Subject: Delivery robot for hotels

We lease service machines to city hotels and look after them. Night staff lose hours carrying snacks and towels upstairs, so we want a robot that takes the lift, calls the room and hands over the order. We would take 4,000 a year.

One trip serves two guests, and neither may reach the other's order. Each of the two compartments carries 10 kg and a 12-inch pizza box (305 mm square). One holds at least 35 litres, the other at least 25. A spilt litre must stay inside. A compartment opens by itself within 3 s, never presses a hand with more than 100 N, and stays put if the power fails. Only authorised staff may send the robot off.

It shares narrow corridors and full lifts: at most 480 mm wide, 550 mm long, 1,100 mm high and 75 kg empty. It travels at 1.5 m/s and stops from that within 0.8 m on a dry floor. Loaded, it climbs and parks on 1 in 12, and crosses 20 mm sills and 35 mm lift gaps. It must notice people, glass doors and things lying on the floor. Guests lean on it: allow a 200 N push on its skin.

It works 8 hours between charges. Our docks press two pads against its leading face, on the centreline, 114 and 138 mm above the floor. They need bars 34 mm wide and 12 mm high, and give 8 A at 24 V class. The bars must be dead away from the dock.

It needs an emergency stop that one failed contact or relay cannot defeat. With a flat battery, staff must still be able to wheel it away. Our technicians want to reach battery, fuses and electronics while it stands on its wheels.

You build sheet-metal and plastic machines, without a welding shop or a hoist, so two people must manage every lift.

---

**1. What the corridor and the load ask**

I rate the robot at 63 kg empty and size it for 85 kg, with 20 kg of goods and 2 kg in reserve.
- A 1 in 12 ramp pulls with 85 × 9.81 × 0.083 = 69 N.
- Starting uphill at 0.5 m/s² takes 112 N, or 4.6 N·m on each of two 165 mm wheels.
- At 1.5 m/s these wheels turn at 174 rpm.

**2. Drive in the middle, casters at the corners**

With the driven axle at one end, a body of 550 × 480 mm sweeps a radius of √(550² + 240²) = 600 mm as it turns. With the axle in the middle it sweeps 365 mm, so the wheels go in the middle and four 75 mm casters at the corners.

Two inboard gearmotors, each 100 mm long, would leave 95 mm of the 295 mm between the tyres, too little for a 140 mm battery. Hub motors leave room for the battery between them. They give 5 N·m rated and 12 N·m peak, and each contains a spring-applied 5 N·m brake.

**3. Six wheels on an uneven floor**

Rigid drive wheels would hang over a dip between the casters. Each hub therefore sits on a cranked arm of 20 mm aluminium, pivoted 190 mm ahead of the axle. The wheel rises 23 mm and drops 17 mm.

The spring gives about 98 N (29 mm at 3.4 N/mm). Through the lever that is 98 × 240/190 = 124 N at the tyre; the weight of wheel and arm makes it about 160 N. Stiffer springs would grip better but unload the casters, which keep the tower level in a stop.

Each wheel brakes with at most 6.5 N·m, or 158 N together. That gives 1.85 m/s² and a stop in 1.5²/(2 × 1.85) = 0.61 m. Braking also takes 0.36 N off the tyres per newton, so the stop needs a friction of 158/263 = 0.60.

**4. Two doors that pass each other**

A single door would expose both orders. Hinged doors would sweep almost the robot's width towards the guest. An upper door that slid up 285 mm would end 1,215 mm high. So the upper door slides down outside the lower one, and the lower slides up behind the upper. Between the upper door's ribs and the lower door's face 3 mm remain.

A worm gearmotor of 0.65 N·m turns a cross shaft, and two belts lift both edges of a door together. On pulleys of 12.7 mm radius that gives 51 N, against about 19 N of weight for the heavier door. The worm holds a door without power. At 120 mm/s a door opens in 2.4 s.

**5. Eyes all round, under a tower**

A laser scanner on top would miss low obstacles. I put it in a 20 mm slot between base and tower, near the leading face. The tower's four posts stand in two piers set far back, which leave about 245° of the scanner's 270° free. Cables to the tower climb inside the same piers and add no shadow. Ultrasonic sensors find glass, and a depth camera looks down at 45° from the panel's recess.

**6. A base and a tower that part**

Without welding, the chassis is a screwed stack: a 6 mm steel plate, two 5 mm steel bridges for the casters and a 5 mm aluminium deck, held apart by turned pillars. The tower has two 2 mm steel side frames tied by three trays. Its posts stand in shoes on the deck, and a cone-pointed screw draws each one down. Two plugs mate as the tower is lowered.

**7. Energy, stopping and moving it dead**

A 25.6 V, 30 Ah pack holds 768 Wh, which is 9.6 h at 80 W. It lies low between the wheels. An ideal diode keeps the charging bars dead away from the dock.

The stop button has two contacts, each with its own driver input, timer and relay. The driver brakes at once, in about 0.8 s, and either relay cuts the drives after 1.5 s. The button now sits on the base, so its leads never cross to the tower. A red switch lifts the brakes electrically; levers behind the side skirts do it with a flat battery.

**8. Spills**

A 15 mm sill would hold about 1.5 litres on level ground. But a start at 0.5 m/s² tilts the liquid by 0.5/9.81 = 0.05 and would leave 15 × 234 × 327/2 mm³, or 0.6 litres, behind it, and 1 in 12 with the doors downhill 15 × 156 × 327/2 mm³, or 0.4 litres. So a 35 mm sill closes each compartment's mouth. Over 0.126 m² of slightly rising floor it holds about 4 litres, and with start and ramp at once 35 × 237 × 327/2 mm³, or 1.4 litres.

**Making, at 4,000 a year**
- Skin, doors and liners: injection moulded, mostly with 3 mm walls. Skirts are PC-ABS, as they meet shoes; the other skins are ABS and the liners HIPS. Features follow the mould's draw, and most cross holes are drilled afterwards.
- Plates, frames, trays and door carriers: laser-cut, and bent where needed.
- Small repeated pieces, such as 15 shell brackets a robot: stamped.
- Swing arms: laser-cut from plate, milled and reamed.
- Pillars and posts: turned from bar.
- Bought: hub motors, casters, door motors, rails, belts, battery, computers, wheel driver, sensors, fingerprint reader and touchscreen.

**Assembly and service**
1. Screw pillars, pivot forks and battery box to the bottom plate; fit arms and hubs.
2. Add the bridges with casters, computer and power board, then the battery and its lid with the wheel driver. Wire the base while it is open.
3. Fit deck, scanner, springs and base cover.
4. Build the tower on a bench: floor, frames, door drives, trays, liners, doors, shells and cap.
5. Set the tower in its shoes, then fit the skirts.

Motor leads have a free length for the arms' swing. Fuses lie behind the door skirt. For the wheel driver, control board and battery, two people lift off the tower, which I estimate at 31 kg.

**Check against the brief**

| Target | Verdict |
|---|---|
| 480 × 550 × 1,100 mm | Met: 420 × 496 × 975 mm, stop button included |
| 75 kg | Met: rated 63 kg; the parts may add up to 65 kg, to be weighed |
| 35 and 25 litres, pizza box | Met: about 40 and 29 litres; a 318 mm square box fits |
| 10 kg in each | To be tested on the trays |
| One litre spilt | Met by calculation: about 4 litres standing on level ground, 1.4 litres at a start up 1 in 12; sloshing is to be tested |
| Opens in 3 s, at most 100 N | 2.4 s; at most about 70 N, with the upper door's weight; both to be tested |
| Stays put without power | The worm is sold as self-locking, and the heavier door loads it with only 19 N × 12.7 mm = 0.24 N·m; creep when sills shake it is to be tested |
| Authorised staff only | Fingerprint reader fitted; its software to be tested |
| Orders kept apart | Each has its own liner and door, and one opens while the other stays shut; how a guest proves which is his is still to be worked out |
| Lift and room call | 4G and Wi-Fi fitted; the links need the buyer's lift and telephone interfaces, which I don't have yet |
| 1.5 m/s | Met: it takes 174 rpm, and the motors' 150 W at 5 N·m mean 30 rad/s, or 286 rpm |
| Stop in 0.8 m | 0.61 m calculated for an emergency stop, which leaves 0.13 s to react; ordinary braking at 1.5 m/s² takes 0.75 m and leaves 0.03 s, so obstacles must trigger the emergency stop; to be tested, longer on slippery floors |
| 1 in 12 | Met: parking needs 2.9 N·m a wheel of the brakes' 5; climbing takes 2.9 steadily and 4.6 at a start, plus rolling drag, of the motors' 5 rated and 12 peak |
| 20 mm sill, 35 mm gap | Missed for sills from rest; gaps, and sills with a run-up at about 0.5 m/s, to be tested |
| People, glass, low objects | To be tested; nothing watches the floor behind, so backing up needs a sensor that the model lacks |
| 200 N push | Missed on door face, panel and sides from 430 mm up at the latest (86/200 m), where it tips the robot if its wheels are blocked; strength to be tested |
| 8 h | Met at an average of 80 W with a new pack; that average must be worked out from a night's trips, and below 640/768 = 83% of its capacity the pack must be replaced |
| Dock | Met for the bars: 34 × 12 mm, on the leading face's centreline, at 114 and 138 mm. Open for the voltage: the pack's eight cells need about 8 × 3.65 = 29.2 V; do the buyer's docks give that? |
| Stop despite one fault | Two channels; to be tested. Missed for the button's height: 157 mm instead of at least 0.6 m |
| Wheeled away dead | Met by the levers, once both side skirts are unscrewed |
| Service on its wheels, lifts by two | Met for battery, fuses, wheel driver and control board, though all but the fuses need the tower off; the navigation computer lies under the deck, and its removal is to be tested |
| Cost | Not costed |

Weak spots:
- From rest, the front casters need about 490 N to climb a 20 mm sill, and at a friction of 0.6 the tyres can give under 250 N. Casters of about 150 mm could climb it, but would narrow the stance as they swivel, and the drive wheels would still slip at the sill: from rest they need a friction of √(82.5² − 62.5²)/62.5 = 0.86. That leaves a run-up; can the buyer always leave the robot 0.5²/(2 × 0.5) = 0.25 m to back up for it?
- With its wheels blocked, 200 N at the upper door tips the robot: 153 N·m against about 86. Some 45 N at the cap already lifts two casters. It needs a wider stance, ballast (which the drives must carry) and a lower tower, to be worked out together: even at 75 kg, 200 N at 0.95 m take 190/736 = 0.26 m from centre to tipping line, and 480 mm of width give 0.24. The model below has none of the changes I call for, and it can't be released before they are all in it.
- Goods leave the upper compartment over the open door's edge, 40 mm above its floor, and the lower one over its 35 mm sill, which leaves 201 mm of height.
- The stop button is only 157 mm above the floor. It must move to the tower, at least 0.6 m up (ISO 13850), with both its loops led through the tower's plugs, which takes four more contacts. Its 47 mm body must become shorter, as at most 46 mm lie between skin and liner there.

design.py (build123d, millimetres) builds the pieces and their assembly, and ends with product, the parts list, where each made piece names the folder of its shop programs. Its other words: bodies: what moves as one, the first standing still; joins: how the copies of a body hold; joints: a tree, each at 0 in the pose drawn; holds_by: the pair that keeps a setting, or hand, or load; stops: copies that meet at the end of a range; couples: gears, screws, belts and cables; rolls: how it runs on the floor; springs: their two ends; cables: drawn only; order: each copy with the way it comes from, and how far; show: about six seconds of the product at work; along: threaded on before the wire is fixed; bends: pressed aside as the other moves; carries: the load of its use; yearly: how many are made in a year; spec: the ratings, loads, sizes and flows of such a product; drives: what moves each axis; tools: tool points with their payload. Part 1 of 4:

FILE: design.py
"""Two-compartment hotel delivery robot. The doors face -y; it drives toward +y, panel face first."""

import math
from functools import cache

from build123d import *


# Plan: crowned sides and ends, joined by round corners. An inset is measured inward from it.
WIDTH, LENGTH, HEIGHT = 420, 490, 975
SIDE_R, END_R, CORNER_R = 4000, 1800, 74
WALL, SEAM = 3, 0.6  # all mouldings; gap between two of them
RIB, RIB_DRAFT = 1.6, 0.6
INSIDE_R = WALL / 2  # where two walls meet
TAB_W, TAB_T, TAB_NOSE, TAB_HOLE = 18, 2, 8, 7.5  # fixing tabs inside the shells
STEP_D, STEP_H = 7, 2.2  # shoulder of their screws: it takes the torque off the plastic
WELL_D, WELL_FLOOR, WELL_DRAFT = 8.6, 2, 1.5  # screw wells
CLEAR = {3: 3.4, 4: 4.5, 5: 5.5, 6: 6.6, 8: 9}  # ISO 273 clearance holes
PILOT = {2.9: 2.3, 4.2: 3.3}  # cored holes for tapping screws
CLINCH_HOLE = {3: 4.2, 4: 5.4}  # for self-clinching nuts
COUNTERSINK = {3: 6.72, 4: 8.96, 6: 13.44}  # ISO 10642
INSERT_D, INSERT_L = 4, 4  # heat-set M3 inserts

# Base skin
SKIRT_Z0, SKIRT_KNEE, SKIRT_Z1 = 30, 150, 210
SKIRT_TUCK, SKIRT_SPLIT = 7, 140
SKIRT_SCREW_Z = (63, 204)
SKIRT_TAB, FOOT_TAB_Y = (100, 218), 222
SKIRT_EAR, SKIRT_EAR_H, SKIRT_EAR_NOSE = (199.5, 132), 10.5, 7  # an end skirt is screwed on behind the side skirts
SKIRT_NOTCH = (7, 22)  # at the foot of the door skirt's seams
VENT, VENT_AT = (34, 6), (148, 41)  # slot low on the door skirt's right corner
LIGHT_Z, LIGHT_H, LIGHT_X0, LIGHT_X1, LIGHT_SLANT = 166, 14, 78, 198, 11
LIGHT_FLANGE, LIGHT_T, LIGHT_TIP_Y = 4, 2, 188
LIGHT_LAND_Y = 198  # at a window's outer end the wall stops in a land 1.2 wide
STRIP_W, STRIP_T, STRIP_INSET, STRIP_X0, STRIP_Y0 = 10, 1.5, 13, 80, 192  # lamp strip that follows the corner
HOLDER_T, HOLDER_RIM, HOLDER_EAR, HOLDER_SCREW, HOLDER_HOLES = 2, 2, 10, (120, 225.5), 32
STOP_Z, STOP_CUP_D, STOP_CUP_DEPTH, STOP_HOLE = 157, 46, 33, 22.3  # IEC 60947-5-1 panel hole
SONAR_D, SONAR_PITCH, SINGLE_SONAR_D = 10, 26, 14
REAR_SONAR_Z = 195
CONTACT_W, CONTACT_H, CONTACT_T, CONTACT_Z = 34, 12, 14, (114, 138)
SCOOP_Z, SCOOP_W, SCOOP_DEPTH = 199, 85, 30  # notch in front of the lidar
CREASE = ((72, 170), (20, 62))
COVER_Z, COVER_BEVEL = 218, (10, 4)
PIER_X, PIER_Y0, PIER_Y1, PIER_DRAFT = 130, -140, 38, 3
COVER_SCREWS = [(x, y) for x in (-110, 110) for y in (-165, 165)]
COVER_HOLE = 5  # for M4: takes up the moulding's scatter between screws 400 apart

# Tower skin
RING_Z0, RING_Z1, RING_BEVEL, RING_LEDGE = 238, 266, 5, 22
KERB_BACK, KERB_T, KERB_H = 4.5, 2, 4  # behind the lower apron: drips run out under the door
RING_SONAR_Z, SIDE_SONAR_Y, SINGLE_SONAR_Y, CORNER_SONAR_ANGLE = 251, -55, 65, 13
RING_SCREWS = [(sx * x, sy * y) for sx in (-1, 1) for sy in (-1, 1) for x, y in ((192, 165), (60, 229))]
TOWER_INSET, SPLIT_Y = 4, 173
CAP_SEAM_Z, DOOR_TOP, DOOR_SHOULDER, DOOR_SHOULDER_R = 894, 930, 32, 30
UPPER_DOOR_Z0, LOWER_DOOR_Z0, LOWER_DOOR_Z1 = 557, 268, 570
DOOR_STEP, DOOR_SETBACK, DOOR_GAP, DOOR_TRAVEL = 13, 2, 1.5, 285
DOOR_RIB_H, DOOR_RIB_T, DOOR_RIB_L, DOOR_RIB_PITCH, DOOR_RIB_X, DOOR_RIB_EDGE = 9, 1.5, 270, 36, (-70, 0, 70), 4
DOOR_EDGE_Y, PANEL_EDGE_Y = SEAM - SPLIT_Y - DOOR_GAP, SPLIT_Y + 0.1
SLOT_Z0, SLOT_X = 325, 188.5
PEG_D, PEG_HOLE, PEG_H, SIDE_PEG, PANEL_PEG = 5, 5.5, 6, (193, 150), (85, 228)
SHELL_TAB_Z, PANEL_TAB_X = 880, 142
SHELL_RIB_Y, SHELL_RIB_Z, SHELL_RIB_H = 20, (400, 530, 660, 790), 5
SHELL_LIP, SHELL_LIP_Z = 6, ((340, 570), (630, 860))
RECESS_W, RECESS_Z, RECESS_DEPTH, RECESS_SLOPE, RECESS_R = 204, 890, 28, 3, 10
CAMERA_TILT, CAMERA_WINDOW = 45, (80, 13)  # in the recess's ceiling
CAP_EDGE_Z, CAP_EDGE_R, CAP_SHOULDER_Z, CAP_SHOULDER_INSET = 948, 5, 958, 66
BAND_W, BAND_FOOT_Z, BAND_Y = 258, 945, (-238, -170, 60, 237)  # raised band: foot, brow, ridge, foot
BAND_BLEND, FLANK_SLOPE, FLANK_BLEND = 80, 24, 30
SCREEN_Y, SCREEN_TILT, SCREEN_WINDOW = -52, 2, (225, 134)
SCREEN = (233, 146, 6)  # 10.1 inch module
BEZEL = (243, 198, 2)
MAGNET, MAGNET_PITCH, MAGNET_GAP = (8, 2), (140, 176), 0.1  # four pairs hold the bezel
CAP_SCREWS = [(x, SCREEN_Y + y) for x in (-100, 100) for y in (-88, 88)]
TONGUE_W, TONGUE_T, TONGUE_DROP, TONGUE_PLAY = 8, 1.2, 8, 0.4  # reach from the cap behind shells and door
SHELL_TONGUES, DOOR_TONGUES = (-100, 100), (-85, -35, 35, 85)
READER_Y, READER_HOLE = -207, 12.2

# Compartments
LINER_W, LINER_R, LINER_DRAFT, LINER_Y0, LINER_Y1 = 327, 6, 0.75, -206, 195  # takes a pizza box 318 square
SILL_H, SILL_T, SILL_FOOT = 35, 2.5, (11, 2)  # a floor holds 4 litres behind it, and 1.4 at a start up 1 in 12
LOWER_BIN, UPPER_BIN = (313, 549), (605, 925)
LINER_PAD, LINER_PAD_X = (10, 3), (-90, 0, 90)  # carry the drafted floor on the level tray
MOUTH_FLAT, APRON_SCREW_X, LINER_BOSS_X, LINER_BOSS_IN = 143, 110, 143, 30
LAMP_DROP, LAMP_WINDOW, LAMP_PANE = 55, (48, 10), (56, 16, 1.5)
BIN_CAMERA_DROP, BIN_CAMERA_D, BIN_BOSS_H = 100, 14, 7

# Chassis
PLATE_Z, PLATE_T, PLATE_CROSS, WHEEL_ROOM = 36, 6, ((382, 216), (200, 300), (136, 458)), (144, 86, 10)
ARM_ROOM, PLATE_WINDOW = (103, -69, 46), (110, 160, 10)  # notch that arm and brake droop into: from x, between two y; the battery box closes the window
BRIDGE_Z, BRIDGE_T, BRIDGE_Y, BRIDGE_INSET = 100, 5, 108, 12
DECK_Z, DECK_T, DECK_INSET = 190, 5, 8
FLOOR_Z, FLOOR_T = 239, 3
PLATE_TOP, BRIDGE_TOP, DECK_TOP, FLOOR_TOP = PLATE_Z + PLATE_T, BRIDGE_Z + BRIDGE_T, DECK_Z + DECK_T, FLOOR_Z + FLOOR_T
PILLAR_D, DECK_POST_D, TOWER_POST_D = 16, 20, 25
SIDE_PILLAR, END_PILLAR, DECK_POST = (180, 98), (40, 217), (178, 130)
TOWER_POST_X, TOWER_POST_Y = 156, (-118, 16)
SHOE, SHOE_BORE, SHOE_HOLES, SHOE_LEAD = (30, 44, 16), 16, 30, 1  # the tower stands in four shoes, and lifts out of them as a whole
SPIGOT_D, SPIGOT_L, SPIGOT_LEAD = SHOE_BORE - 0.2, 15, 1.5
GROOVE_Z, GROOVE_DEPTH, CONE_TIP = (-11, -4), 2.5, 1.5  # a cone point bears on the groove's lower flank, and draws the post down
SHOE_TOP = DECK_TOP + SHOE[2]
DECK_RISER, RISER_D, DECK_WINDOW = (100, -20), 25, (152, 238)
RISER, DSUB_FLANGE, DSUB_HOLES, DSUB_CUT_OUT, DSUB_GAP = (TOWER_POST_X, -30), (12.5, 39.1, 1), 33.3, (11.4, 28.2), 7  # IEC 60807-3 shell A
RISER_STANDOFF, RISER_STUD = FLOOR_Z - 2 * DSUB_FLANGE[2] - DSUB_GAP - DECK_TOP, 5
CASTER, CASTER_HOLES, CASTER_ROOM = (131, 164), (51.5, 61.5), 66
CASTER_D, CASTER_W, CASTER_TRAIL = 75, 25, 25
SKIRT_RAIL_X, SKIRT_RAIL_T = 198.5, 2  # clear of the tyre when the arm yaws under drive
BRACKET_LEG, BRACKET_W, BRACKET_T, BRACKET_HOLE = 16, 16, 2, 9
BATTERY, BOX_T, BOX_PLAY, BATTERY_PAD = (140, 190, 113), 2, 1, 4
BATTERY_VOLTS = 25.6
BOX_SCREW, LID, LID_SCREW, LID_T = (55, 106), (144, 230, 12), (26, 108), 3
BATTERY_Z = PLATE_TOP + BOX_T
LID_Z = BATTERY_Z + BATTERY[2] + BATTERY_PAD
LID_TOP = LID_Z + LID_T
LIDAR_Y, LIDAR_Z, LIDAR_W, LIDAR_H, LIDAR_HOLES, LIDAR_HEAD = 178, 180, 50, 70, 40, 47
SEAT_W, SEAT_L, SEAT_T, SEAT_SCREW_X = 62, 52, 1.5, 43
BLOCK = (56, 14, 44)  # charging block
BLOCK_Y1, BLOCK_SCREW_X, CONTACT_SCREW_X, SLEEVE_D = 231, 22, 9, 7
COMPUTER, COMPUTER_Y, COMPUTER_HOLES = (140, 84, 48), 166, (152, 60)
DRIVER, DRIVER_Y, DRIVER_HOLES = (108, 84, 28), -42, (120, 60)
UNIT_FLANGE, UNIT_FINS = 3, 6
COMPUTER_SOCKETS = {"power": ("left", -26), "control": ("left", 0), "tower": ("right", -26), "camera": ("right", 0), "lidar": ("right", 26)}
DRIVER_SOCKETS = {"left motor": ("rear", -45), "power": ("rear", 0), "inhibit": ("rear", 17), "right motor": ("rear", 45), "can": ("left", 22)}
SWITCH_Y, SWITCH_HOLE, SWITCH_DEEP, SWITCH_TAB_X = -185, 19.2, 37, 4.75
RELEASE_X = 40  # the brakes' release switch, beside the main switch

# Drive and suspension
WHEEL_D, WHEEL_W, TRACK = 165, 45, 340
AXLE_Z = WHEEL_D / 2
AXLE_D, AXLE_FLATS, AXLE_SEAT = 16, 14, 2
BRAKE_D, BRAKE_Z, BRAKE_GAP, BRAKE_LEAD_R = 96, (18, 33.5), 0.2, 32  # in the hub's inner cover
LEVER_R, LEVER_Z, LEVER_ANGLE, LEVER_THROW = 94, (29, 32), 45, 15  # its hand release
ARM_X, ARM_W, ARM_H, ARM_Y0, ARM_Y1, ARM_R, ARM_END_R = 121, 30, 20, -66, 202, 10, 2
ARM_KNEES = (68, 65)  # outer and inner: from here it runs inward at 45 degrees, between battery and caster
AXLE_SLOT_W, AXLE_SLOT_DEPTH = AXLE_D + 0.2, AXLE_FLATS - 0.5  # in the cap, which bears on the axle first
ARM_TOP = AXLE_Z - AXLE_FLATS / 2 + AXLE_SEAT
PIVOT_X, PIVOT_Y, PIVOT_Z, PIVOT_D, BUSH_D = 42, 190, ARM_TOP - ARM_H / 2, 10, 12  # long and low: 1 N of drive changes the tyre's load by 0.36 N
ARM_BUMP, ARM_DROOP = 7, 5  # degrees: the tyre rises 23 and drops 17
AXLE_CAP, AXLE_CAP_HOLES = (30, 50, 25), (15, 30)
FORK_T, FORK_GAP, FORK_Y0, FORK_SCREW_Y = 3, 32.8, 150, (169, 185)  # arm and bush flanges have 0.8 of end play
DOWEL, DOWEL_Y, DOWEL_HOLE, DOWEL_SLOT = (4, 10), (158, 196), 4.1, 1  # a slot and a hole: the toe is true within 0.15 degree
# The springs put 160 N on each tyre: half the empty robot's weight stays on the casters, and keeps the tower level in a stop.
SPRING_Y, SPRING_OD, SPRING_WIRE, SPRING_COILS, SPRING_FREE, SPRING_POCKET = -50, 25, 2.8, 17, 126.5, 3
SPRING_SEAT_D, SPRING_HOLE, SPRING_CAP, SPRING_CAP_T, SPRING_CAP_HOLES = 26, 29, (56, 30, 14), 3, 42
PRELOAD_NUT, PRELOAD_DROP, GUIDE_PITCH, GUIDE_THREAD = (28, 6), 23, 1.5, 30  # two nuts, locked together, set the preload: 6 N a turn, 140 to 180 N on the tyre
BUFFER_D, BUFFER_H, BUFFER_STUD = 15, 8, 6
SPRING_Z0, SPRING_Z1 = ARM_TOP - SPRING_POCKET, DECK_TOP - PRELOAD_DROP
GUIDE_D, GUIDE_L, DROOP_BUFFER = 16, 82.2, (79, 111.3)

# Tower frame
FRAME_X, FRAME_T, FRAME_Y0, FRAME_Y1, FRAME_TOP = 172, 2, -161, 207, 928
FRAME_FOOT, FRAME_BACK, FRAME_STUD_Y, STUD = 30, 42, (-150, 90, 175), (4, 12)
JAMB_X, JAMB_Y, JAMB_TOP = 181.5, -168, 912  # flange that hides the rails and belts
FRAME_WINDOWS = ((30, 175, 335, 570), (30, 175, 625, 850))
TRAY_T, TRAY_Y0, TRAY_FLANGE, TRAY_HOLE_DROP, TRAY_HOLE_Y = 1.5, -176, 17, 10, (-94, 25, 130)
TRAY_Z = (LOWER_BIN[0] - WALL, UPPER_BIN[0] - WALL)
TRAY_NOTCH = (24, 5)  # in the flanges, over the shafts' bearings
TOP_TRAY_Z = 932
FRAME_NOTCHES, FRAME_NOTCH_H = ((RISER[1], 38), (121, 24)), 20  # ways for cables: middle, width
SPEAKER, SPEAKER_HOLES = (-104, 165), 53
SCREEN_PC, SCREEN_PC_Y, SCREEN_PC_HOLES, SCREEN_PC_PITCH = (100, 64, 16), 95, (112, 44), 14
DEPTH_CAMERA, DEPTH_CAMERA_HOLES = (90, 20, 20), 45
BIN_CAMERA_HOLES, ANTENNA_Z = 28, (770, 730, 690)

# Door drives
RAIL_L, RAIL_PITCH, RAIL_H, CARRIAGE_L, CARRIAGE_HOLES = 330, 25, 13, 45, 20  # MGN12H
RAIL_SCREWS = (-150, -100, 0, 100, 150)
RAIL_Y = {"lower": -151, "upper": -81}
CARRIAGE_Z = {"lower": 382, "upper": 693}
OPENS = {"lower": 1, "upper": -1}
RAIL_Z = {door: CARRIAGE_Z[door] + OPENS[door] * DOOR_TRAVEL / 2 for door in OPENS}
BUMPER_D = 10
BUMPER_OUT = (DOOR_TRAVEL + CARRIAGE_L + BUMPER_D) / 2
SHAFT_D, SHAFT_L, SHAFT_FLAT, SHAFT_Z, SHAFT_BEHIND = 8, 386, 0.5, 283, 37
SHAFT_Y = {door: RAIL_Y[door] + SHAFT_BEHIND for door in OPENS}
BELT_X, BELT_W, BELT_PITCH, BELT_SPAN, PULLEY_TEETH = 181, 6, 2, 450, 40  # GT2, 980 long
BELT_BACK, BELT_LAND = 0.38, 0.25
PULLEY_R = PULLEY_TEETH * BELT_PITCH / (2 * math.pi)
PULLEY_SCREW_X, IDLER_Z = BELT_X + 8, SHAFT_Z + BELT_SPAN
TENSION_PLATE, TENSION_T, TENSION_MIDDLE, TENSION_SCREWS, TENSION_TRAVEL = (20, 68, 4), 4, 24, (26, 46), 6
BEARING_HOLES = 37
MOTOR_X, MOTOR_HUB, MOTOR_HOLES, MOTOR_FOOT_HOLES = 45, 8, [(-15, 15), (15, 15), (0, -22)], (14, 30)
MOTOR_DROP, MOTOR_END = 22, 84  # the worm's axis below the shaft; the far end of its encoder
CARRIER_T, CARRIER_H, CARRIER_SCREW_X, CARRIER_SCREW_Z, PACKER_T = 2, 160, 124, (-72, 0, 72), 7
BLADE_X = {"lower": FRAME_X + RAIL_H, "upper": FRAME_X + RAIL_H + PACKER_T}
CARRIER_Y = {"lower": -213.5, "upper": -228.5}  # face that the door is screwed to
CARRIER_CORNER = {"lower": 44, "upper": 38.5}
PACKER_HOLES = (36, 22)
CLAMP_L, CLAMP_H, CLAMP_DEPTH, CLAMP_HOLES, CLAMP_PEG_X, CLAMP_PEG, CLAMP_PEG_HOLE = 26, 10.5, 7.5, 16, 5, (4, 1.8), 4.2
TOOTH_W, TOOTH_DEPTH = 1.2, 0.8  # groove for a GT2 tooth
WEDGE_L, WEDGE_H, WEDGE_T, WEDGE_ANGLE, BELT_SQUEEZE = 21, 7.2, 3, 8, 0.1
SWITCH_BEHIND, SWITCH_SCREW_DROP, BLADE_HALF = 40, 14, 16
SWITCH_OUT = DOOR_TRAVEL / 2 + BLADE_HALF - 3  # the steel's edge passes a sensor's middle 3 before the end

# Circuit boards: outline, and where each socket stands on it
BOARD_T, BOARD_HOLE, BOARD_EDGE, STANDOFF_H, STANDOFF_D, SPACER_H = 1.6, 3.2, 5, 10, 4.2, 8
POWER_BOARD, CONTROL_BOARD, DOOR_BOARD = (190, 100), (130, 70), (130, 80)
POWER_BOARD_Y, CONTROL_BOARD_Y, DOOR_BOARD_Y = -160, 58, 108  # the power board's fuses lie behind the door skirt
POWER_BOARD_PROP = 37  # its inner middle screw stands clear of the battery box
LIGHT_BOARD, LIGHT_BOARD_HOLES, LIGHT_BOARD_RISE = (76, 34), 66, 18  # its screws stand above the row of lamps
POWER_SOCKETS = {"battery": (-48, 5), "gauge": (-64, 5), "wheels": (0, 25), "inhibit": (17, 25), "left brake": (-72, 28), "right brake": (72, 28), "switch": (-16, 42), "release": (40, 42),
                 "stop": (45, -25), "charge": (86, -30), "control": (20, 41), "link": (-34, 41), "lidar": (-86, 30), "computer": (-86, 18), "tower": (-86, -2)}  # upright
CONTROL_SOCKETS = {"power": ("right", -13), "sonar": ("right", 7), "light 3": ("right", 19), "wheels": ("left", -20), "link": ("left", -6), "tower": ("left", 8), "light 4": ("left", 19),
                   "light 1": ("front", 40), "computer": ("front", 0), "light 2": ("front", -40)}
DOOR_SOCKETS = {"power": ("left", -20), "can": ("left", -2), "left sonars": ("left", 13), "lower motor": ("rear", -36), "upper motor": ("rear", 16), "lower ends": ("right", -20), "upper ends": ("right", -4), "right sonars": ("right", 14),
                "speaker": ("front", -49), "upper lamp": ("front", -36), "lower lamp": ("front", -22), "front sonars": ("front", 0), "head": ("front", 40)}
LIGHT_SOCKET_X, PLUG_RISE = -22, 3.5

# Ways of the cables
CABLE_BEND = 3.2  # radius, in diameters
PLUG_ROOM = 52  # in front of a unit's socket, for the plug and the first bend
LANE_X, LANE_Z = (77, 84, 91, 98), (128, 138, 148, 158, 178, 184)  # beside the battery
PIER_LANE_Z, FLOOR_LANE_Z, SWITCH_LANE_Z = 207, 264, 322
LOOP_X, LOOP_Y = (66, 110, 155), (-150, -198)  # slack in the door skirt's leads: it draws back 100 before they are unplugged
TOWER_LANE_X, TOWER_LANE_Y = (50, 56, 64, 72, 82), 203  # behind the liners
SADDLE_X, SADDLE_Z, SADDLE = 64, (380, 640, 850), (44, 14)
WIRE_RISE, WIRE_CLIP_Z, HUB_CLIP = 3.5, (-100, 0, 100), (-70, 112)

X, Y, Z = Vector(1, 0, 0), Vector(0, 1, 0), Vector(0, 0, 1)
SIDES, DOORS, FAR = (1, -1), ("lower", "upper"), 1200
EDGES = {"left": -X, "right": X, "rear": -Y, "front": Y}
CUT, KEEP = Mode.SUBTRACT, Mode.INTERSECT
ON_BASE = (Align.CENTER, Align.CENTER, Align.MIN)


# ---------------------------------------------------------------- features


def tan(degrees):
    return math.tan(math.radians(degrees))


def facing(point, way, across=None):
    """The place whose z axis points along way."""
    return Location(Plane(point, x_dir=across, z_dir=way))


def block(xs, ys, zs, mode=Mode.ADD):
    """A box between two values on each axis; None runs right through."""
    spans = [span or (-FAR, FAR) for span in (xs, ys, zs)]
    with Locations(tuple(sum(span) / 2 for span in spans)):
        Box(*(abs(b - a) for a, b in spans), mode=mode)


def rounds(points, way, d, length, draft=0, mode=Mode.ADD):
    """Bosses, pins or holes that start at the points with diameter d, and widen along way by the draft."""
    with Locations(*[facing(point, way) for point in points]):
        if draft:
            Cone(d / 2, d / 2 + length * tan(draft), length, align=ON_BASE, mode=mode)
        else:
            Cylinder(d / 2, length, align=ON_BASE, mode=mode)


def circles(points, d):
    """Round holes in the open sketch."""
    with Locations(*points):
        Circle(d / 2, mode=CUT)


def grid(dx, dy, x=0, y=0):
    """The corners of a rectangle about x, y."""
    return [(x + sx * dx / 2, y + sy * dy / 2) for sy in SIDES for sx in SIDES]


def quad(point):
    """A point and its three mirror images."""
    return grid(2 * point[0], 2 * point[1])


def outline(corners, r=0):
    """A polygon whose corners are rounded by r, or by their own third number."""
    with BuildSketch() as shape:
        points = [corner[:2] for corner in corners]
        clockwise = sum((b[0] - a[0]) * (b[1] + a[1]) for a, b in zip(points, points[1:] + points[:1])) > 0
        Polygon(*(points[::-1] if clockwise else points), align=None)
        for corner in corners:
            if radius := (corner[2] if len(corner) > 2 else r):
                fillet(shape.vertices().sort_by_distance((*corner[:2], 0))[0], radius)
    return shape.sketch


def folded(path, t, r=None):
    """The section of a bent sheet: one face follows the path, and the metal lies to its left."""
    r, points = r or t, [Vector(*point) for point in path]
    ways = [(b - a).normalized() for a, b in zip(points, points[1:])]
    near, far = [], []
    for point, a, b in zip(points, ways[:1] + ways, ways + ways[-1:]):
        other, turn = point + Z.cross(a + b) * (t / (1 + a.dot(b))), a.cross(b).Z
        radii = (0, 0) if abs(turn) < 1e-6 else (r + t, r) if turn > 0 else (r, r + t)
        near.append((point.X, point.Y, radii[0]))
        far.append((other.X, other.Y, radii[1]))
    return outline(near + far[::-1])


def through(plane, sketch, mode=CUT):
    """Runs a sketch right through the open part."""
    extrude(plane * sketch, FAR, dir=plane.z_dir, both=True, mode=mode)


def blend(form, points, r):
    """Rounds the edges of the open part that pass nearest to the points."""
    fillet([form.edges().sort_by_distance(point)[0] for point in points], r)


def ribs(tips, way, along, length, depth, t=RIB):
    """Drafted ribs whose free edges lie at the tips, and which grow along way into a wall."""
    for tip in tips:
        with BuildSketch(Plane(tip, x_dir=along, z_dir=way)) as edge:
            Rectangle(length, t)
        extrude(edge.sketch, depth, taper=-RIB_DRAFT)


@cache
def tab(up, nose=TAB_NOSE):
    """A fixing tab that reaches along +y to a shell's wall. Its seat is z = 0, its screw or peg the z axis."""
    knee, reach = 4, 30
    with BuildPart() as lug:
        for y in (-nose, knee, reach):
            more, lift = (y + nose) * tan(1), max(knee - y, 0) * tan(RIB_DRAFT)
            with BuildSketch(Plane.XZ.offset(-y)):
                with Locations((0, up * (TAB_T + more + lift) / 2)):
                    Rectangle(TAB_W + 2 * more, TAB_T + more - lift)
        loft(ruled=True)
    return lug.part


@cache
def forked_tab():
    """Slides under the head of a shoulder screw that stays in the chassis."""
    half = TAB_HOLE / 2
    edge = [(half, 0), (half + 0.1, 3 - TAB_NOSE), (half + 2, -1 - TAB_NOSE)]
    with BuildPart() as fork:
        add(tab(-1))
        through(Plane.XY, outline(edge + [(-x, y) for x, y in edge[::-1]]))
        rounds([(0, 0, 0)], -Z, TAB_HOLE, WALL, mode=CUT)
    return fork.part


def well(floor, way, length, depth):
    """Sinks screw wells into a form. floor: the points where they seat; depth: how far inside the skin the form lies."""
    rise = WELL_FLOOR * (1 - depth / WALL)
    rounds([Vector(point) + way * rise for point in floor], way, WELL_D + 1.4 * depth, length, WELL_DRAFT, CUT)


# ---------------------------------------------------------------- outer forms
# Each form is the solid that lies a given depth inside the skin: 0 is the outside, WALL the room within.

SIDE_CENTRE, END_CENTRE = Vector(WIDTH / 2 - SIDE_R, 0), Vector(0, LENGTH / 2 - END_R)


def corner_centre():
    """Centre of the corner arc that is tangent to the crowns of side and end."""
    a, b, between = SIDE_R - CORNER_R, END_R - CORNER_R, END_CENTRE - SIDE_CENTRE
    along = (a * a - b * b + between.length**2) / (2 * between.length)
    return SIDE_CENTRE + between.normalized() * along + Z.cross(between.normalized()) * math.sqrt(a * a - along * along)


CORNER = corner_centre()


@cache
def plan(inset):
    r = CORNER_R - inset
    side, end = (CORNER + (CORNER - centre).normalized() * r for centre in (SIDE_CENTRE, END_CENTRE))
    tip = CORNER + (X + Y).normalized() * r
    with BuildSketch() as shape:
        with BuildLine():
            for s in SIDES:
                ThreePointArc((s * side.X, -side.Y), (s * (WIDTH / 2 - inset), 0), (s * side.X, side.Y))
                ThreePointArc((-end.X, s * end.Y), (0, s * (LENGTH / 2 - inset)), (end.X, s * end.Y))
                for t in SIDES:
                    ThreePointArc(*[(s * point.X, t * point.Y) for point in (side, tip, end)])
        make_face()
    return shape.sketch


@cache
def hull(*rows):
    """The plan lofted through rows of (height, inset)."""
    with BuildPart() as form:
        for z, inset in rows:
            with BuildSketch(Plane.XY.offset(z)):
                add(plan(inset))
        loft(ruled=True)
    return form.part


@cache
def skirt_form(depth):
    with BuildPart() as form:
        for z in (SKIRT_Z0 - 10, (SKIRT_Z0 - 10 + SKIRT_KNEE) / 2, SKIRT_KNEE):  # it curves in toward the floor
            with BuildSketch(Plane.XY.offset(z)):
                add(plan(depth + SKIRT_TUCK * ((SKIRT_KNEE - z) / (SKIRT_KNEE - SKIRT_Z0)) ** 2))
        loft()
        add(hull((SKIRT_KNEE, depth), (SKIRT_Z1 + 10, depth)))
    return form.part


@cache
def door_skirt_form(depth):
    floor, floor_d = Vector(0, LENGTH / 2 - STOP_CUP_DEPTH - depth, STOP_Z), STOP_CUP_D - 2 * STOP_CUP_DEPTH * tan(5)
    with BuildPart() as form:
        add(skirt_form(depth))
        rounds([floor], Y, floor_d + 1.6 * depth, 2 * STOP_CUP_DEPTH, 5, CUT)
        blend(form, [floor - Z * floor_d / 2], INSIDE_R + depth)
        if depth == WALL:
            blend(form, [floor + Y * STOP_CUP_DEPTH + way * STOP_CUP_D / 2 for way in (X, -X, -Z)], INSIDE_R)
    return form.part


@cache
def panel_skirt_form(depth):
    with BuildPart() as form:
        add(skirt_form(depth))
        well([(0, FOOT_TAB_Y + BRACKET_HOLE, PLATE_TOP + BRACKET_HOLE)], Y, 20, depth)
    return form.part


SIDE_SKIRT_SEATS = [(SKIRT_RAIL_X, 0, SKIRT_SCREW_Z[0]), (WIDTH / 2 - WALL - 1, 0, SKIRT_SCREW_Z[1])]


@cache
def side_skirt_form(depth):
    with BuildPart() as form:
        add(skirt_form(depth))
        well(SIDE_SKIRT_SEATS, X, 20, depth)
    return form.part


def scoop_section(depth, lift=0):
    """The notch in front of the lidar, seen from ahead."""
    half, z, flare = SCOOP_W / 2 + 0.4 * depth, SCOOP_Z - 1.15 * depth + lift, 40
    return outline([(-half, z), (half, z), (half + flare, z + flare), (-half - flare, z + flare)])


@cache
def cover_form(depth):
    run, drop = COVER_BEVEL
    low, high = SCOOP_Z - 20, RING_Z0 - SEAM - depth
    with BuildPart() as form:
        add(hull((low, -run), (COVER_Z - 2 * drop - depth, -run), (COVER_Z - depth, run)))
        with BuildSketch(Plane.XY.offset(high)):  # piers round the tower posts
            with Locations(*[(s * WIDTH / 2, (PIER_Y0 + PIER_Y1) / 2) for s in SIDES]):
                RectangleRounded(WIDTH - 2 * PIER_X - 2 * depth, PIER_Y1 - PIER_Y0 - 2 * depth, 16 - depth)
        extrude(amount=-35, taper=-PIER_DRAFT)
        ramp = (COVER_Z - SCOOP_Z) / SCOOP_DEPTH
        loft([Plane.XZ.offset(back - LENGTH / 2) * scoop_section(depth, back * ramp) for back in (-5, SCOOP_DEPTH + 5)], ruled=True, mode=CUT)
        add(hull((low - 1, depth - 0.6), (RING_Z0 + 1, depth + 0.6)), mode=KEEP)
        feet = ((TOWER_POST_X, COVER_Z - depth), (WIDTH / 2 - run + WALL, COVER_Z - depth - drop / 2))  # on the flat and on the bevel
        blend(form, [(s * x, y, z) for s in SIDES for x, z in feet for y in (PIER_Y0 + depth, PIER_Y1 - depth)], INSIDE_R + depth)
        if depth == WALL:
            fillet(form.edges().filter_by_position(Axis.Z, COVER_Z + WALL, RING_Z0), INSIDE_R)  # inside the piers
        well([(x, y, DECK_TOP) for x, y in COVER_SCREWS], Z, 30, depth)
    return form.part


def ring_form(depth):
    return hull((RING_Z0 - 10, depth - 0.2), (RING_Z1 - RING_BEVEL - 0.3 * depth, depth + 0.5), (RING_Z1 - depth, TOWER_INSET + 0.5 * depth))


@cache
def tower_form(depth):
    with BuildPart() as form:
        extrude(plan(TOWER_INSET + depth), HEIGHT + 50, dir=Z)
    return form.part


@cache
def above_seam(lift):
    """All that lies above the cap's seam, which rises from the sides over the doors and the panel."""
    y0, z0, z1 = SPLIT_Y - 0.4 * lift, CAP_SEAM_Z + lift, DOOR_TOP + lift
    half = [(y0, z0), (y0 + DOOR_SHOULDER, z1, DOOR_SHOULDER_R + lift), (LENGTH, z1), (LENGTH, FAR)]
    with BuildPart() as form:
        through(Plane.YZ, outline(half + [(-y, *rest) for y, *rest in half[::-1]]), Mode.ADD)
    return form.part


RECESS_Y = LENGTH / 2 - TOWER_INSET - RECESS_DEPTH


@cache
def panel_form(depth):
    floor = Plane((0, RECESS_Y, RECESS_Z), x_dir=-X, z_dir=Y.rotate(Axis.X, RECESS_SLOPE))
    flare, length = CAMERA_TILT - RECESS_SLOPE, 700
    with BuildPart() as form:
        add(tower_form(depth))
        for out in (-depth, RECESS_DEPTH + 8):
            grow = out * tan(flare) + depth / math.cos(math.radians(flare))
            with BuildSketch(floor.offset(out)):
                with Locations((0, -length / 2)):
                    RectangleRounded(RECESS_W + 2 * grow, length + 2 * grow, RECESS_R + grow)
        loft(ruled=True, mode=CUT)
        if depth in (0, WALL):  # the hollow corner lies round the floor on the outside, and round the rim within
            blend(form, [floor.origin + (Y + Z) * (RECESS_DEPTH if depth else 0)], INSIDE_R)
    return form.part


def band_z(y):
    return HEIGHT - (BAND_Y[2] - 10 - y) * tan(SCREEN_TILT)


SCREEN_PLANE = Plane((0, SCREEN_Y, band_z(SCREEN_Y)), x_dir=X, z_dir=Z.rotate(Axis.X, SCREEN_TILT))
BROW = Vector(0, BAND_Y[1] - BAND_Y[0], band_z(BAND_Y[1]) - BAND_FOOT_Z)
READER_PLANE = Plane(Vector(0, BAND_Y[0], BAND_FOOT_Z) + BROW * ((READER_Y - BAND_Y[0]) / BROW.Y), x_dir=X, z_dir=X.cross(BROW))
READER_SEAT = WALL * READER_PLANE.z_dir.Z
MAGNET_SEATS = [SCREEN_PLANE.from_local_coords((x, y, -BEZEL[2] - 2 * MAGNET[1] - MAGNET_GAP)) for x, y in grid(*MAGNET_PITCH)]


@cache
def band_form(depth):
    """The raised band that runs over the cap and carries the screen."""
    foot, brow, ridge, heel = BAND_Y
    low, apex = BAND_FOOT_Z - depth, HEIGHT + BAND_W / 2 * tan(FLANK_SLOPE) - depth / math.cos(math.radians(FLANK_SLOPE))
    eaves = apex - WIDTH * tan(FLANK_SLOPE)
    with BuildPart() as form:
        through(Plane.YZ, outline([(foot, low), (heel, low), *[(y, band_z(y) - depth, BAND_BLEND) for y in (ridge, brow)]]), Mode.ADD)
        through(Plane.XZ, outline([(-WIDTH, eaves), (WIDTH, eaves), (0, apex)]), KEEP)
        fillet([edge for edge in form.edges() if abs(edge.center().X) > BAND_W / 4 and edge.center().Z > low + 1], FLANK_BLEND - depth)
        add(hull((low, TOWER_INSET + CAP_EDGE_R), (HEIGHT + 1 - depth, CAP_SHOULDER_INSET)), mode=KEEP)
    return form.part


@cache
def cap_form(depth):
    inset = TOWER_INSET + depth
    with BuildPart() as form:
        add(hull((CAP_SEAM_Z - 20, inset - 0.7), (CAP_EDGE_Z - 0.85 * depth, inset + 0.7), (CAP_SHOULDER_Z - depth, CAP_SHOULDER_INSET)))
        fillet(form.edges().filter_by_position(Axis.Z, CAP_EDGE_Z - WALL, CAP_EDGE_Z + 0.5), CAP_EDGE_R - depth)
        add(band_form(depth))
        for (w, l, _), sink in ((BEZEL, BEZEL[2]), (SCREEN, BEZEL[2] + SCREEN[2])):
            with BuildSketch(SCREEN_PLANE.offset(-sink - depth)):
                RectangleRounded(w + SEAM + 1.8 * depth, l + SEAM + 1.8 * depth, 4 + 0.9 * depth)
            extrude(amount=20, taper=-4, mode=CUT)
        well([(x, y, TOP_TRAY_Z) for x, y in CAP_SCREWS], Z, 50, depth)
        rounds([seat - SCREEN_PLANE.z_dir * (WELL_FLOOR * depth / WALL) for seat in MAGNET_SEATS], SCREEN_PLANE.z_dir, MAGNET[0] + 0.2 + 1.4 * depth, 20, 4, CUT)
    return form.part


@cache
def liner_form(span, depth):
    """A compartment's liner, from its mouth to its back wall."""
    with BuildPart() as form:
        for y in (LINER_Y0 - 10, LINER_Y1 - depth):
            grow = WALL - depth - (y - LINER_Y0) * tan(LINER_DRAFT)
            with BuildSketch(Plane.XZ.offset(-y)):
                with Locations((0, sum(span) / 2)):
                    RectangleRounded(LINER_W + 2 * grow, span[1] - span[0] + 2 * grow, LINER_R + WALL - depth)
        loft(ruled=True)
        fillet(form.faces().sort_by(Axis.Y)[-1].edges(), 8 - depth)
    return form.part


def mouth(back=0):
    """What lies behind the liners' mouths, in plan: their corners are cut back to clear the door carriers."""
    flat, y = MOUTH_FLAT - 0.4 * back, LINER_Y0 + back
    return outline([(-flat, y), (flat, y), (flat + 30, y + 30), (WIDTH, y + 30), (WIDTH, LENGTH), (-WIDTH, LENGTH), (-WIDTH, y + 30), (-flat - 30, y + 30)])


@cache
def dam(back, t, z0, z1):
    """A drafted wall that follows the liners' mouths, t thick at its top."""
    lean = (z1 - z0) * tan(1)
    with BuildPart() as wall:
        for rows, mode in ((((z0, back), (z1, back + lean)), Mode.ADD), (((z0, back + t + 2 * lean), (z1, back + t + lean)), CUT)):
            loft([Plane.XY.offset(z) * mouth(y) for z, y in rows], ruled=True, mode=mode)
    return wall.part


# ---------------------------------------------------------------- mouldings


def light_window(grow, side=1):
    """A corner light's window, seen from ahead."""
    z0, z1 = LIGHT_Z - LIGHT_H / 2 - grow, LIGHT_Z + LIGHT_H / 2 + grow
    x0, x1, slant = LIGHT_X0 - 2 * grow, LIGHT_X1 + min(grow, 1), LIGHT_SLANT * (z1 - z0) / LIGHT_H
    return outline([(side * x0, z0), (side * x1, z0), (side * x1, z1), (side * (x0 + slant), z1)], max(1.5 + grow, 0.5))


def light_screws(side):
    return [(side * HOLDER_SCREW[0], HOLDER_SCREW[1], LIGHT_Z + s * HOLDER_HOLES / 2) for s in SIDES]


DECK_TABS, FOOT_TAB = [(s * SKIRT_TAB[0], SKIRT_TAB[1], DECK_Z) for s in SIDES], (0, FOOT_TAB_Y, PLATE_Z)
EAR_SEATS = [(Vector(s * SKIRT_EAR[0], SKIRT_EAR[1], DECK_TOP + BRACKET_HOLE), X * s) for s in SIDES]


@cache
def end_of_base():
    """All that lies beyond the side skirts' seams."""
    with BuildPart() as form:
        block(None, (SKIRT_SPLIT + SEAM / 2, FAR), (SKIRT_Z0, SKIRT_Z1))
    return form.part


def end_skirt(form, tabs, drilled):
    """What both end skirts share: the wall, two light windows, bosses for the strip holders, forked tabs and two ears."""
    bosses = light_screws(1) + light_screws(-1)
    with BuildPart() as skirt:
        rounds(bosses, Y, 6, 20, 1)
        rounds(bosses, Y, PILOT[2.9], 12.5, -0.5, CUT)
        through(Plane.XY, plan(STRIP_INSET))
        with Locations(*tabs):
            add(forked_tab())
        ribs([seat + out * (RIB / 2 + BRACKET_W * tan(RIB_DRAFT)) - Y * SKIRT_EAR_NOSE for seat, out in EAR_SEATS], Y, Z, SKIRT_EAR_H, CORNER_R)
        add(skirt_form(WALL - 1), mode=KEEP)
        add((form(0) - form(WALL)) & end_of_base())
        for side in SIDES:
            through(Plane.XZ, light_window(0, side))
            extrude(Plane.XZ.offset(-LIGHT_LAND_Y) * Pos(side * WALL / 2, 0) * light_window(0, side), LENGTH, dir=Y, mode=CUT)
        for seat, out in EAR_SEATS if drilled else []:
            rounds([seat], out, CLEAR[4], WALL, mode=CUT)
    return skirt.part


def make_door_skirt(drilled=True):
    with BuildPart() as skirt:
        add(end_skirt(door_skirt_form, [*DECK_TABS, FOOT_TAB], drilled))
        rounds([(0, SKIRT_SPLIT, STOP_Z)], Y, STOP_HOLE, LENGTH, mode=CUT)
        rounds([(s * SONAR_PITCH / 2, SKIRT_SPLIT, REAR_SONAR_Z) for s in SIDES], Y, SONAR_D, LENGTH, mode=CUT)
        block(None, (0, SKIRT_SPLIT + SKIRT_NOTCH[0]), (0, SKIRT_Z0 + SKIRT_NOTCH[1]), CUT)
        with BuildSketch(Plane.XZ):
            with Locations((-VENT_AT[0], VENT_AT[1])):
                SlotOverall(*VENT)
        extrude(amount=-LENGTH, mode=CUT)
    return skirt.part


def make_panel_skirt(drilled=True):
    with BuildPart() as creases:  # the V under the lights
        with BuildSketch(Plane.XZ):
            for s in SIDES:
                a, b = (Vector(s * x, z) for x, z in CREASE)
                SlotCenterPoint((a + b) / 2, b, 4)
        extrude(amount=-LENGTH)
        add(skirt_form(0.7), mode=CUT)
    with BuildPart() as skirt:
        add(end_skirt(panel_skirt_form, DECK_TABS, drilled))
        add(creases.part, mode=CUT)
        through(Plane.XZ, scoop_section(WALL + SEAM))
        with BuildSketch(Plane.XZ):
            with Locations(*[(0, z) for z in CONTACT_Z]):
                SlotOverall(CONTACT_W + 1, CONTACT_H + 1)
            with Locations((0, PLATE_TOP + BRACKET_HOLE)):
                Circle(CLEAR[4] / 2)
        extrude(amount=-LENGTH, mode=CUT)
    return skirt.part


def make_side_skirt():
    half = SKIRT_SPLIT - SEAM / 2
    with BuildPart() as skirt:
        ribs([(WIDTH / 2 - DECK_INSET - 0.8, y, DECK_Z - 20) for y in (-100, 100)], X, Z, 70, 10)  # bear on the deck's edge
        add(skirt_form(WALL - 1), mode=KEEP)
        add(side_skirt_form(0) - side_skirt_form(WALL))
        block((0, FAR), (-half, half), (SKIRT_Z0, SKIRT_Z1), KEEP)
        rounds([(0, 0, z) for z in SKIRT_SCREW_Z], X, CLEAR[4], WIDTH, mode=CUT)
    return skirt.part


@cache
def light_layer(grow, outer, inner):
    """The part of the skirt's corner between two depths, inside the grown light window."""
    with BuildPart() as layer:
        extrude(plan(outer) - plan(inner), SKIRT_Z1, dir=Z)
        loft([Plane.XZ.offset(-y) * light_window(grow - (y - LIGHT_TIP_Y) * tan(RIB_DRAFT)) for y in (SPLIT_Y, LENGTH / 2)], ruled=True, mode=KEEP)
    return layer.part


def make_right_diffuser():
    with BuildPart() as diffuser:
        add(light_layer(-0.1, 0, WALL + 1))
        add(light_layer(LIGHT_FLANGE, WALL, WALL + LIGHT_T))  # flange behind the skirt
        add(light_layer(-2.1, LIGHT_T, 3 * WALL), mode=CUT)
        block(None, (0, LIGHT_TIP_Y), None, CUT)
    return diffuser.part


def make_left_diffuser():
    with BuildPart() as diffuser:
        add(make_right_diffuser())
        mirror(about=Plane.YZ, mode=Mode.REPLACE)
    return diffuser.part


def make_strip_holder():
    """Carries a lamp strip round the corner, at one distance from the diffuser"""
    (x, y), half, ear = HOLDER_SCREW, STRIP_W / 2 + HOLDER_RIM, (HOLDER_HOLES + HOLDER_EAR) / 2
    edge = [(STRIP_X0 - HOLDER_RIM, half, 2), (x - HOLDER_EAR, half, 2), (x - HOLDER_EAR / 2, ear, 3), (x + HOLDER_EAR / 2, ear, 3), (x + HOLDER_EAR, half, 2), (WIDTH, half)]
    seats = [(x, y, s * HOLDER_HOLES / 2) for s in SIDES]
    with BuildPart() as holder:
        extrude(plan(STRIP_INSET) - plan(STRIP_INSET + HOLDER_T), 2 * ear, both=True)
        block((0, FAR), (STRIP_Y0 - HOLDER_RIM, FAR), None, KEEP)
        through(Plane.XZ, outline(edge + [(u, -v, *r) for u, v, *r in edge[::-1]]), KEEP)
        rounds(seats, Y, 7, HOLDER_T, 1)
        rounds(seats, Y, BOARD_HOLE, 2 * HOLDER_T, mode=CUT)
    return holder.part


@cache
def under_cover():
    """All that lies below the base cover's rim, which dips round the lidar's notch."""
    with BuildPart() as form:
        block(None, None, (0, SKIRT_Z1 + SEAM))
        extrude(Plane.XZ.offset(-LIDAR_Y) * scoop_section(WALL - 0.1), LENGTH, dir=Y, mode=CUT)
        rounds([(x, y, SCOOP_Z - 10) for x, y in COVER_SCREWS], Z, 3 * WELL_D, 40, mode=CUT)
    return form.part


RISERS = [(s * RISER[0], RISER[1]) for s in SIDES]


def make_base_cover():
    with BuildPart() as cover:
        add(cover_form(0) - cover_form(WALL))
        add(under_cover(), mode=CUT)
        rounds([(0, LIDAR_Y, 0)], Z, LIDAR_HEAD + 3, FAR, mode=CUT)
        rounds([(s * TOWER_POST_X, y, 0) for s in SIDES for y in TOWER_POST_Y], Z, TOWER_POST_D + 2 * (SPIGOT_LEAD + SHOE_LEAD), FAR, mode=CUT)
        with BuildSketch():
            with Locations(*RISERS):
                RectangleRounded(DSUB_FLANGE[0] + 6, DSUB_FLANGE[1] + 6, 4)
        extrude(amount=FAR, mode=CUT)
        rounds([(x, y, 0) for x, y in COVER_SCREWS], Z, COVER_HOLE, FAR, mode=CUT)
    return cover.part


def corner_sonar(side):
    way = Y.rotate(Axis.Z, -side * CORNER_SONAR_ANGLE)
    return Plane(Vector(side * CORNER.X, CORNER.Y, RING_SONAR_Z) + way * (CORNER_R - 2), x_dir=Z.cross(way), z_dir=way)


RING_SONARS = [
    Plane((0, LENGTH / 2 - 0.5, RING_SONAR_Z), x_dir=-X, z_dir=Y),
    *[corner_sonar(s) for s in SIDES],
    *[Plane((s * (WIDTH / 2 - 1), SIDE_SONAR_Y, RING_SONAR_Z), x_dir=Y * s, z_dir=X * s) for s in SIDES],
]
SINGLE_SONARS = [Plane((s * (WIDTH / 2 - 1), SINGLE_SONAR_Y, RING_SONAR_Z), x_dir=Y * s, z_dir=X * s) for s in SIDES]
RING_HOLES = [(p.origin + p.x_dir * (s * SONAR_PITCH / 2), p.z_dir, SONAR_D) for p in RING_SONARS for s in SIDES]
RING_HOLES += [(p.origin, p.z_dir, SINGLE_SONAR_D) for p in SINGLE_SONARS]
RING_SIDE_X = WIDTH / 2 - 0.3  # its skin, where a screw on each side holds it to a bracket
SIDE_PEGS = [(SIDE_PEG[0], s * SIDE_PEG[1], RING_Z1) for s in SIDES]
PANEL_PEGS = [(s * PANEL_PEG[0], PANEL_PEG[1], RING_Z1) for s in SIDES]
SIDE_TABS = [(FRAME_X + BRACKET_HOLE, y, SHELL_TAB_Z) for _, y, _ in SIDE_PEGS]
PANEL_TABS = [(s * PANEL_TAB_X, FRAME_Y1 + BRACKET_HOLE, SHELL_TAB_Z) for s in SIDES]

def make_waist_ring(drilled=True):
    bosses, height = [(x, y, FLOOR_TOP) for x, y in RING_SCREWS], RING_Z1 - WALL - FLOOR_TOP
    with BuildPart() as ring:
        add(ring_form(0) - ring_form(WALL))
        block(None, None, (0, RING_Z0), CUT)
        through(Plane.XY, plan(RING_LEDGE) & mouth(KERB_BACK + KERB_T + 1))
        add(dam(KERB_BACK, KERB_T, RING_Z1, RING_Z1 + KERB_H) & hull((RING_Z0, RING_LEDGE - 1), (RING_Z1 + 2 * KERB_H, RING_LEDGE)))
        rounds(bosses, Z, 8.4, height + 1, 0.6)
        rounds(bosses, Z, PILOT[4.2], height, -0.5, CUT)
        rounds(PANEL_PEGS + [(s * x, y, z) for s in SIDES for x, y, z in SIDE_PEGS], Z, PEG_D, PEG_H, -3)
        for centre, way, d in RING_HOLES if drilled else []:
            rounds([centre + way * 5], -way, d, 14, mode=CUT)
        for s in SIDES if drilled else []:
            with Locations(facing((s * RING_SIDE_X, 0, FLOOR_TOP + BRACKET_HOLE), X * s)):
                CounterSinkHole(CLEAR[4] / 2, COUNTERSINK[4] / 2, 2 * WALL, 90)
    return ring.part


def make_side_shell(drilled=True):
    half, inner = SPLIT_Y - SEAM, WIDTH / 2 - TOWER_INSET - WALL
    feet = [(FRAME_X + SEAM / 2, s * SHELL_RIB_Y, z) for s in SIDES for z in SHELL_RIB_Z]
    with BuildPart() as shell:
        with Locations(*[Location(seat, -90) for seat in SIDE_TABS]):
            add(tab(1))
        with Locations(*[Location(peg, -90) for peg in SIDE_PEGS]):
            add(tab(1, PEG_H))
        ribs([(inner - SHELL_RIB_H, 0, z) for z in SHELL_RIB_Z], X, Y, 300, 10)
        ribs([(inner - SHELL_RIB_H - 5, s * SHELL_RIB_Y, (RING_Z1 + CAP_SEAM_Z) / 2) for s in SIDES], X, Z, 580, 15)
        rounds(feet, X, 8, inner - FRAME_X + 1, 0.5)  # bear on the frame when a hand pushes
        rounds(feet, X, 5.6, inner - FRAME_X + 1, -0.5, CUT)
        ribs([(SLOT_X, s * (half - 1.5), (RING_Z1 + SLOT_Z0) / 2) for s in SIDES], X, Z, SLOT_Z0 - RING_Z1 - 1, 15)  # close the slots' feet
        add(tower_form(WALL - 1), mode=KEEP)
        add(tower_form(0) - tower_form(WALL))
        block((0, FAR), (-half, half), (RING_Z1, CAP_SEAM_Z), KEEP)
        if drilled:
            rounds(SIDE_PEGS, Z, PEG_HOLE, PEG_H, mode=CUT)
            rounds(SIDE_TABS, Z, TAB_HOLE, WALL, mode=CUT)
    return shell.part


def shell_lips():
    """The panel's edges reach behind the side shells and back them up"""
    x, tip, root = CORNER.X + CORNER_R - TOWER_INSET - WALL - SEAM, SPLIT_Y - SHELL_LIP, SPLIT_Y + 2 * SHELL_LIP
    section = [(x - 0.4, tip), (x, PANEL_EDGE_Y), (x + 1, PANEL_EDGE_Y), (x - 1, root), (x - 1.9, root), (x - RIB, tip)]
    with BuildPart() as lips:
        for s in SIDES:
            for z0, z1 in SHELL_LIP_Z:
                extrude(Plane.XY.offset(z0) * outline([(s * u, v) for u, v in section]), z1 - z0, dir=Z)
    return lips.part


def make_panel_shell(drilled=True):
    with BuildPart() as shell:
        with Locations(*PANEL_TABS):
            add(tab(1))
        with Locations(*PANEL_PEGS):
            add(tab(1, PEG_H))
        ribs([(s * PANEL_TAB_X, FRAME_Y1 + 16, 570) for s in SIDES], Y, Z, 540, 20)
        add(tower_form(WALL - 1), mode=KEEP)
        add(panel_form(0) - panel_form(WALL))
        block(None, (PANEL_EDGE_Y, FAR), (RING_Z1, FAR), KEEP)
        add(shell_lips())
        add(above_seam(0), mode=CUT)
        with BuildSketch(Plane.XZ):
            with Locations((0, RECESS_Z + RECESS_DEPTH / 2)):
                SlotOverall(*CAMERA_WINDOW)
        extrude(amount=-LENGTH, mode=CUT)
        if drilled:
            rounds(PANEL_PEGS, Z, PEG_HOLE, PEG_H, mode=CUT)
            rounds(PANEL_TABS, Z, TAB_HOLE, WALL, mode=CUT)
    return shell.part


def door_screws(door):
    return [(s * CARRIER_SCREW_X, CARRIER_Y[door], CARRIAGE_Z[door] + z) for s in SIDES for z in CARRIER_SCREW_Z]


def door_form(door, depth):
    return Pos(0, DOOR_SETBACK) * tower_form(DOOR_STEP + depth) if door == "lower" else tower_form(depth)


def door_leaf(door, z0, z1):
    """A door that wraps both corners, with a grid of ribs and six bosses for heat-set inserts inside."""
    face, top = CARRIER_Y[door], z1 - DOOR_RIB_EDGE
    rows = [*range(z0 + (CARRIAGE_Z[door] - z0) % DOOR_RIB_PITCH, top - DOOR_RIB_H, DOOR_RIB_PITCH), top]
    with BuildPart() as leaf:
        ribs([(x, face + WALL, (rows[0] + top) / 2) for x in DOOR_RIB_X], -Y, Z, top - rows[0], 2 * DOOR_RIB_H, DOOR_RIB_T)
        ribs([(0, face + WALL, z) for z in rows], -Y, X, DOOR_RIB_L, 2 * DOOR_RIB_H, DOOR_RIB_T)
        add(door_form(door, WALL + DOOR_RIB_H), mode=CUT)
        for s in SIDES:  # the carriers lie on the ribs' ends
            block((s * (CARRIER_SCREW_X - 20), s * FAR), (face, 0), None, CUT)
        rounds(door_screws(door), -Y, 8, 9, 1)
        add(door_form(door, WALL - 1), mode=KEEP)
        add(door_form(door, 0) - door_form(door, WALL))
        block(None, (-FAR, DOOR_EDGE_Y), (z0, z1), KEEP)
        rounds(door_screws(door), -Y, INSERT_D, INSERT_L + 1.2, mode=CUT)
    return leaf.part


def make_lower_door():
    return door_leaf("lower", LOWER_DOOR_Z0, LOWER_DOOR_Z1)


def make_upper_door():
    with BuildPart() as door:
        add(door_leaf("upper", UPPER_DOOR_Z0, DOOR_TOP))
        add(above_seam(0), mode=CUT)
    return door.part


@cache
def under_cap():
    with BuildPart() as form:
        block((-WIDTH, WIDTH), (-WIDTH, WIDTH), (0, HEIGHT))
        add(above_seam(1), mode=CUT)
    return form.part


def tongue(centre, radius, along, seam, behind=0):
    """A rib inside the cap that reaches down, with a lead-in, behind the skin of a crowned face"""
    out = -centre.normalized().rotate(Axis.Z, math.degrees(math.asin(along / radius)))
    tip = centre + out * (radius - TOWER_INSET - WALL - behind - TONGUE_PLAY) + Z * (seam - TONGUE_DROP)
    reach = behind + WALL + 1
    with BuildPart() as rib:
        ribs([tip + out * (reach - TONGUE_W) / 2], Z, out, reach + TONGUE_W, CAP_SHOULDER_Z - tip.Z, TONGUE_T)
        through(Plane(tip, x_dir=out, z_dir=out.cross(Z)), outline([(-2.5, -1), (-0.1, 2.5), (0, TONGUE_DROP + 1), (2 * reach, TONGUE_DROP + 1), (2 * reach, -1)]))
    return rib.part


def make_top_cap(drilled=True):
    """It is screwed down through four wells under the screen's bezel, and comes off whatever the doors do."""
    with BuildPart() as cap:
        add([tongue(centre, radius, along, seam) for centre, radius, seam in ((SIDE_CENTRE, SIDE_R, CAP_SEAM_Z), (-SIDE_CENTRE, SIDE_R, CAP_SEAM_Z), (END_CENTRE, END_R, DOOR_TOP)) for along in SHELL_TONGUES])
        add([tongue(-END_CENTRE, END_R, along, DOOR_TOP, DOOR_RIB_H) for along in DOOR_TONGUES])  # back up the shut door's top rib
        add(cap_form(WALL - 1), mode=KEEP)
        add(cap_form(0) - cap_form(WALL) - under_cap())
        rounds([(x, y, TOP_TRAY_Z) for x, y in CAP_SCREWS], Z, CLEAR[4], WALL, mode=CUT)
        with BuildSketch():
            with Locations((0, SCREEN_Y)):
                RectangleRounded(SCREEN[0] - 20, SCREEN[1] - 20, 8)
        extrude(amount=FAR, mode=CUT)
        if drilled:
            rounds([READER_PLANE.offset(2).origin], -READER_PLANE.z_dir, READER_HOLE, 8, mode=CUT)
    return cap.part


def liner_bosses(span):
    return [(s * LINER_BOSS_X, FRAME_Y1 - FRAME_T, z) for s in SIDES for z in (span[0] + LINER_BOSS_IN, span[1] - LINER_BOSS_IN)]


def bin_bosses(span):
    """Two for the lamp and two for the camera, behind the back wall."""
    rows = ((LIGHT_BOARD_HOLES, LAMP_DROP + LIGHT_BOARD_RISE), (BIN_CAMERA_HOLES, BIN_CAMERA_DROP))
    return [(s * pitch / 2, LINER_Y1 + BIN_BOSS_H, span[1] - drop) for pitch, drop in rows for s in SIDES]


def apron_screws(span):
    return [(s * APRON_SCREW_X, LINER_Y0, span[0] - WALL - TRAY_HOLE_DROP) for s in SIDES]


def liner(span, apron_z, drilled):
    with BuildPart() as tub:
        block((-LINER_W / 2 - 1, LINER_W / 2 + 1), (-LENGTH, 0), (apron_z, span[0] + LINER_R))  # apron
        through(Plane.XY, mouth(WALL))
        add(liner_form(span, 0))
        for bosses, screw in ((liner_bosses(span), 4.2), (bin_bosses(span), 2.9)):
            height = bosses[0][1] - LINER_Y1
            rounds(bosses, -Y, 2 * screw + 0.2, height + 1, 1)
            rounds(bosses, -Y, PILOT[screw], height + WALL / 2, -0.5, CUT)
        add(liner_form(span, WALL), mode=CUT)
        through(Plane.XY, mouth(), KEEP)
        blend(tub, [(x, LINER_Y0 + WALL + y, span[0] - WALL) for x, y in ((0, 0), *[(s * (MOUTH_FLAT + LINER_R), LINER_R) for s in SIDES])], INSIDE_R)  # behind the apron
        with BuildSketch(Plane.XZ):
            with Locations((0, span[1] - LAMP_DROP)):
                SlotOverall(*LAMP_WINDOW)
            if drilled:
                with Locations((0, span[1] - BIN_CAMERA_DROP)):
                    Circle(BIN_CAMERA_D / 2)
        extrude(amount=-LENGTH, mode=CUT)
        rounds(apron_screws(span), Y, CLEAR[4], WALL, mode=CUT)
    return tub.part


def make_lower_liner(drilled=True):
    return liner(LOWER_BIN, LOWER_DOOR_Z0, drilled)


def make_upper_liner(drilled=True):
    return liner(UPPER_BIN, LOWER_BIN[1] + WALL + 1, drilled)


def sill_section():
    """The liner's floor and corners where the sill's ends meet them, seen from ahead."""
    half, lean = LINER_W / 2 - 0.35, 2 * SILL_H * tan(RIB_DRAFT)
    return outline([(-half, 0, LINER_R), (half, 0, LINER_R), (half - lean, 2 * SILL_H), (lean - half, 2 * SILL_H)])


def make_sill():
    """Bonded across a liner's mouth: keeps spills and goods in, and off the doors"""
    with BuildPart() as sill:
        add(dam(0, SILL_T, 0, SILL_H))
        through(Plane.XZ, sill_section(), KEEP)
        with BuildSketch():
            with Locations((0, LINER_Y0 + 1 + SILL_FOOT[0] / 2)):
                Rectangle(2 * (MOUTH_FLAT - WALL), SILL_FOOT[0])
        extrude(amount=SILL_FOOT[1], taper=5)
        blend(sill, [(0, LINER_Y0 + SILL_T, SILL_FOOT[1])], INSIDE_R)
    return sill.part


WEDGE_FACE = BELT_SQUEEZE - BELT_BACK
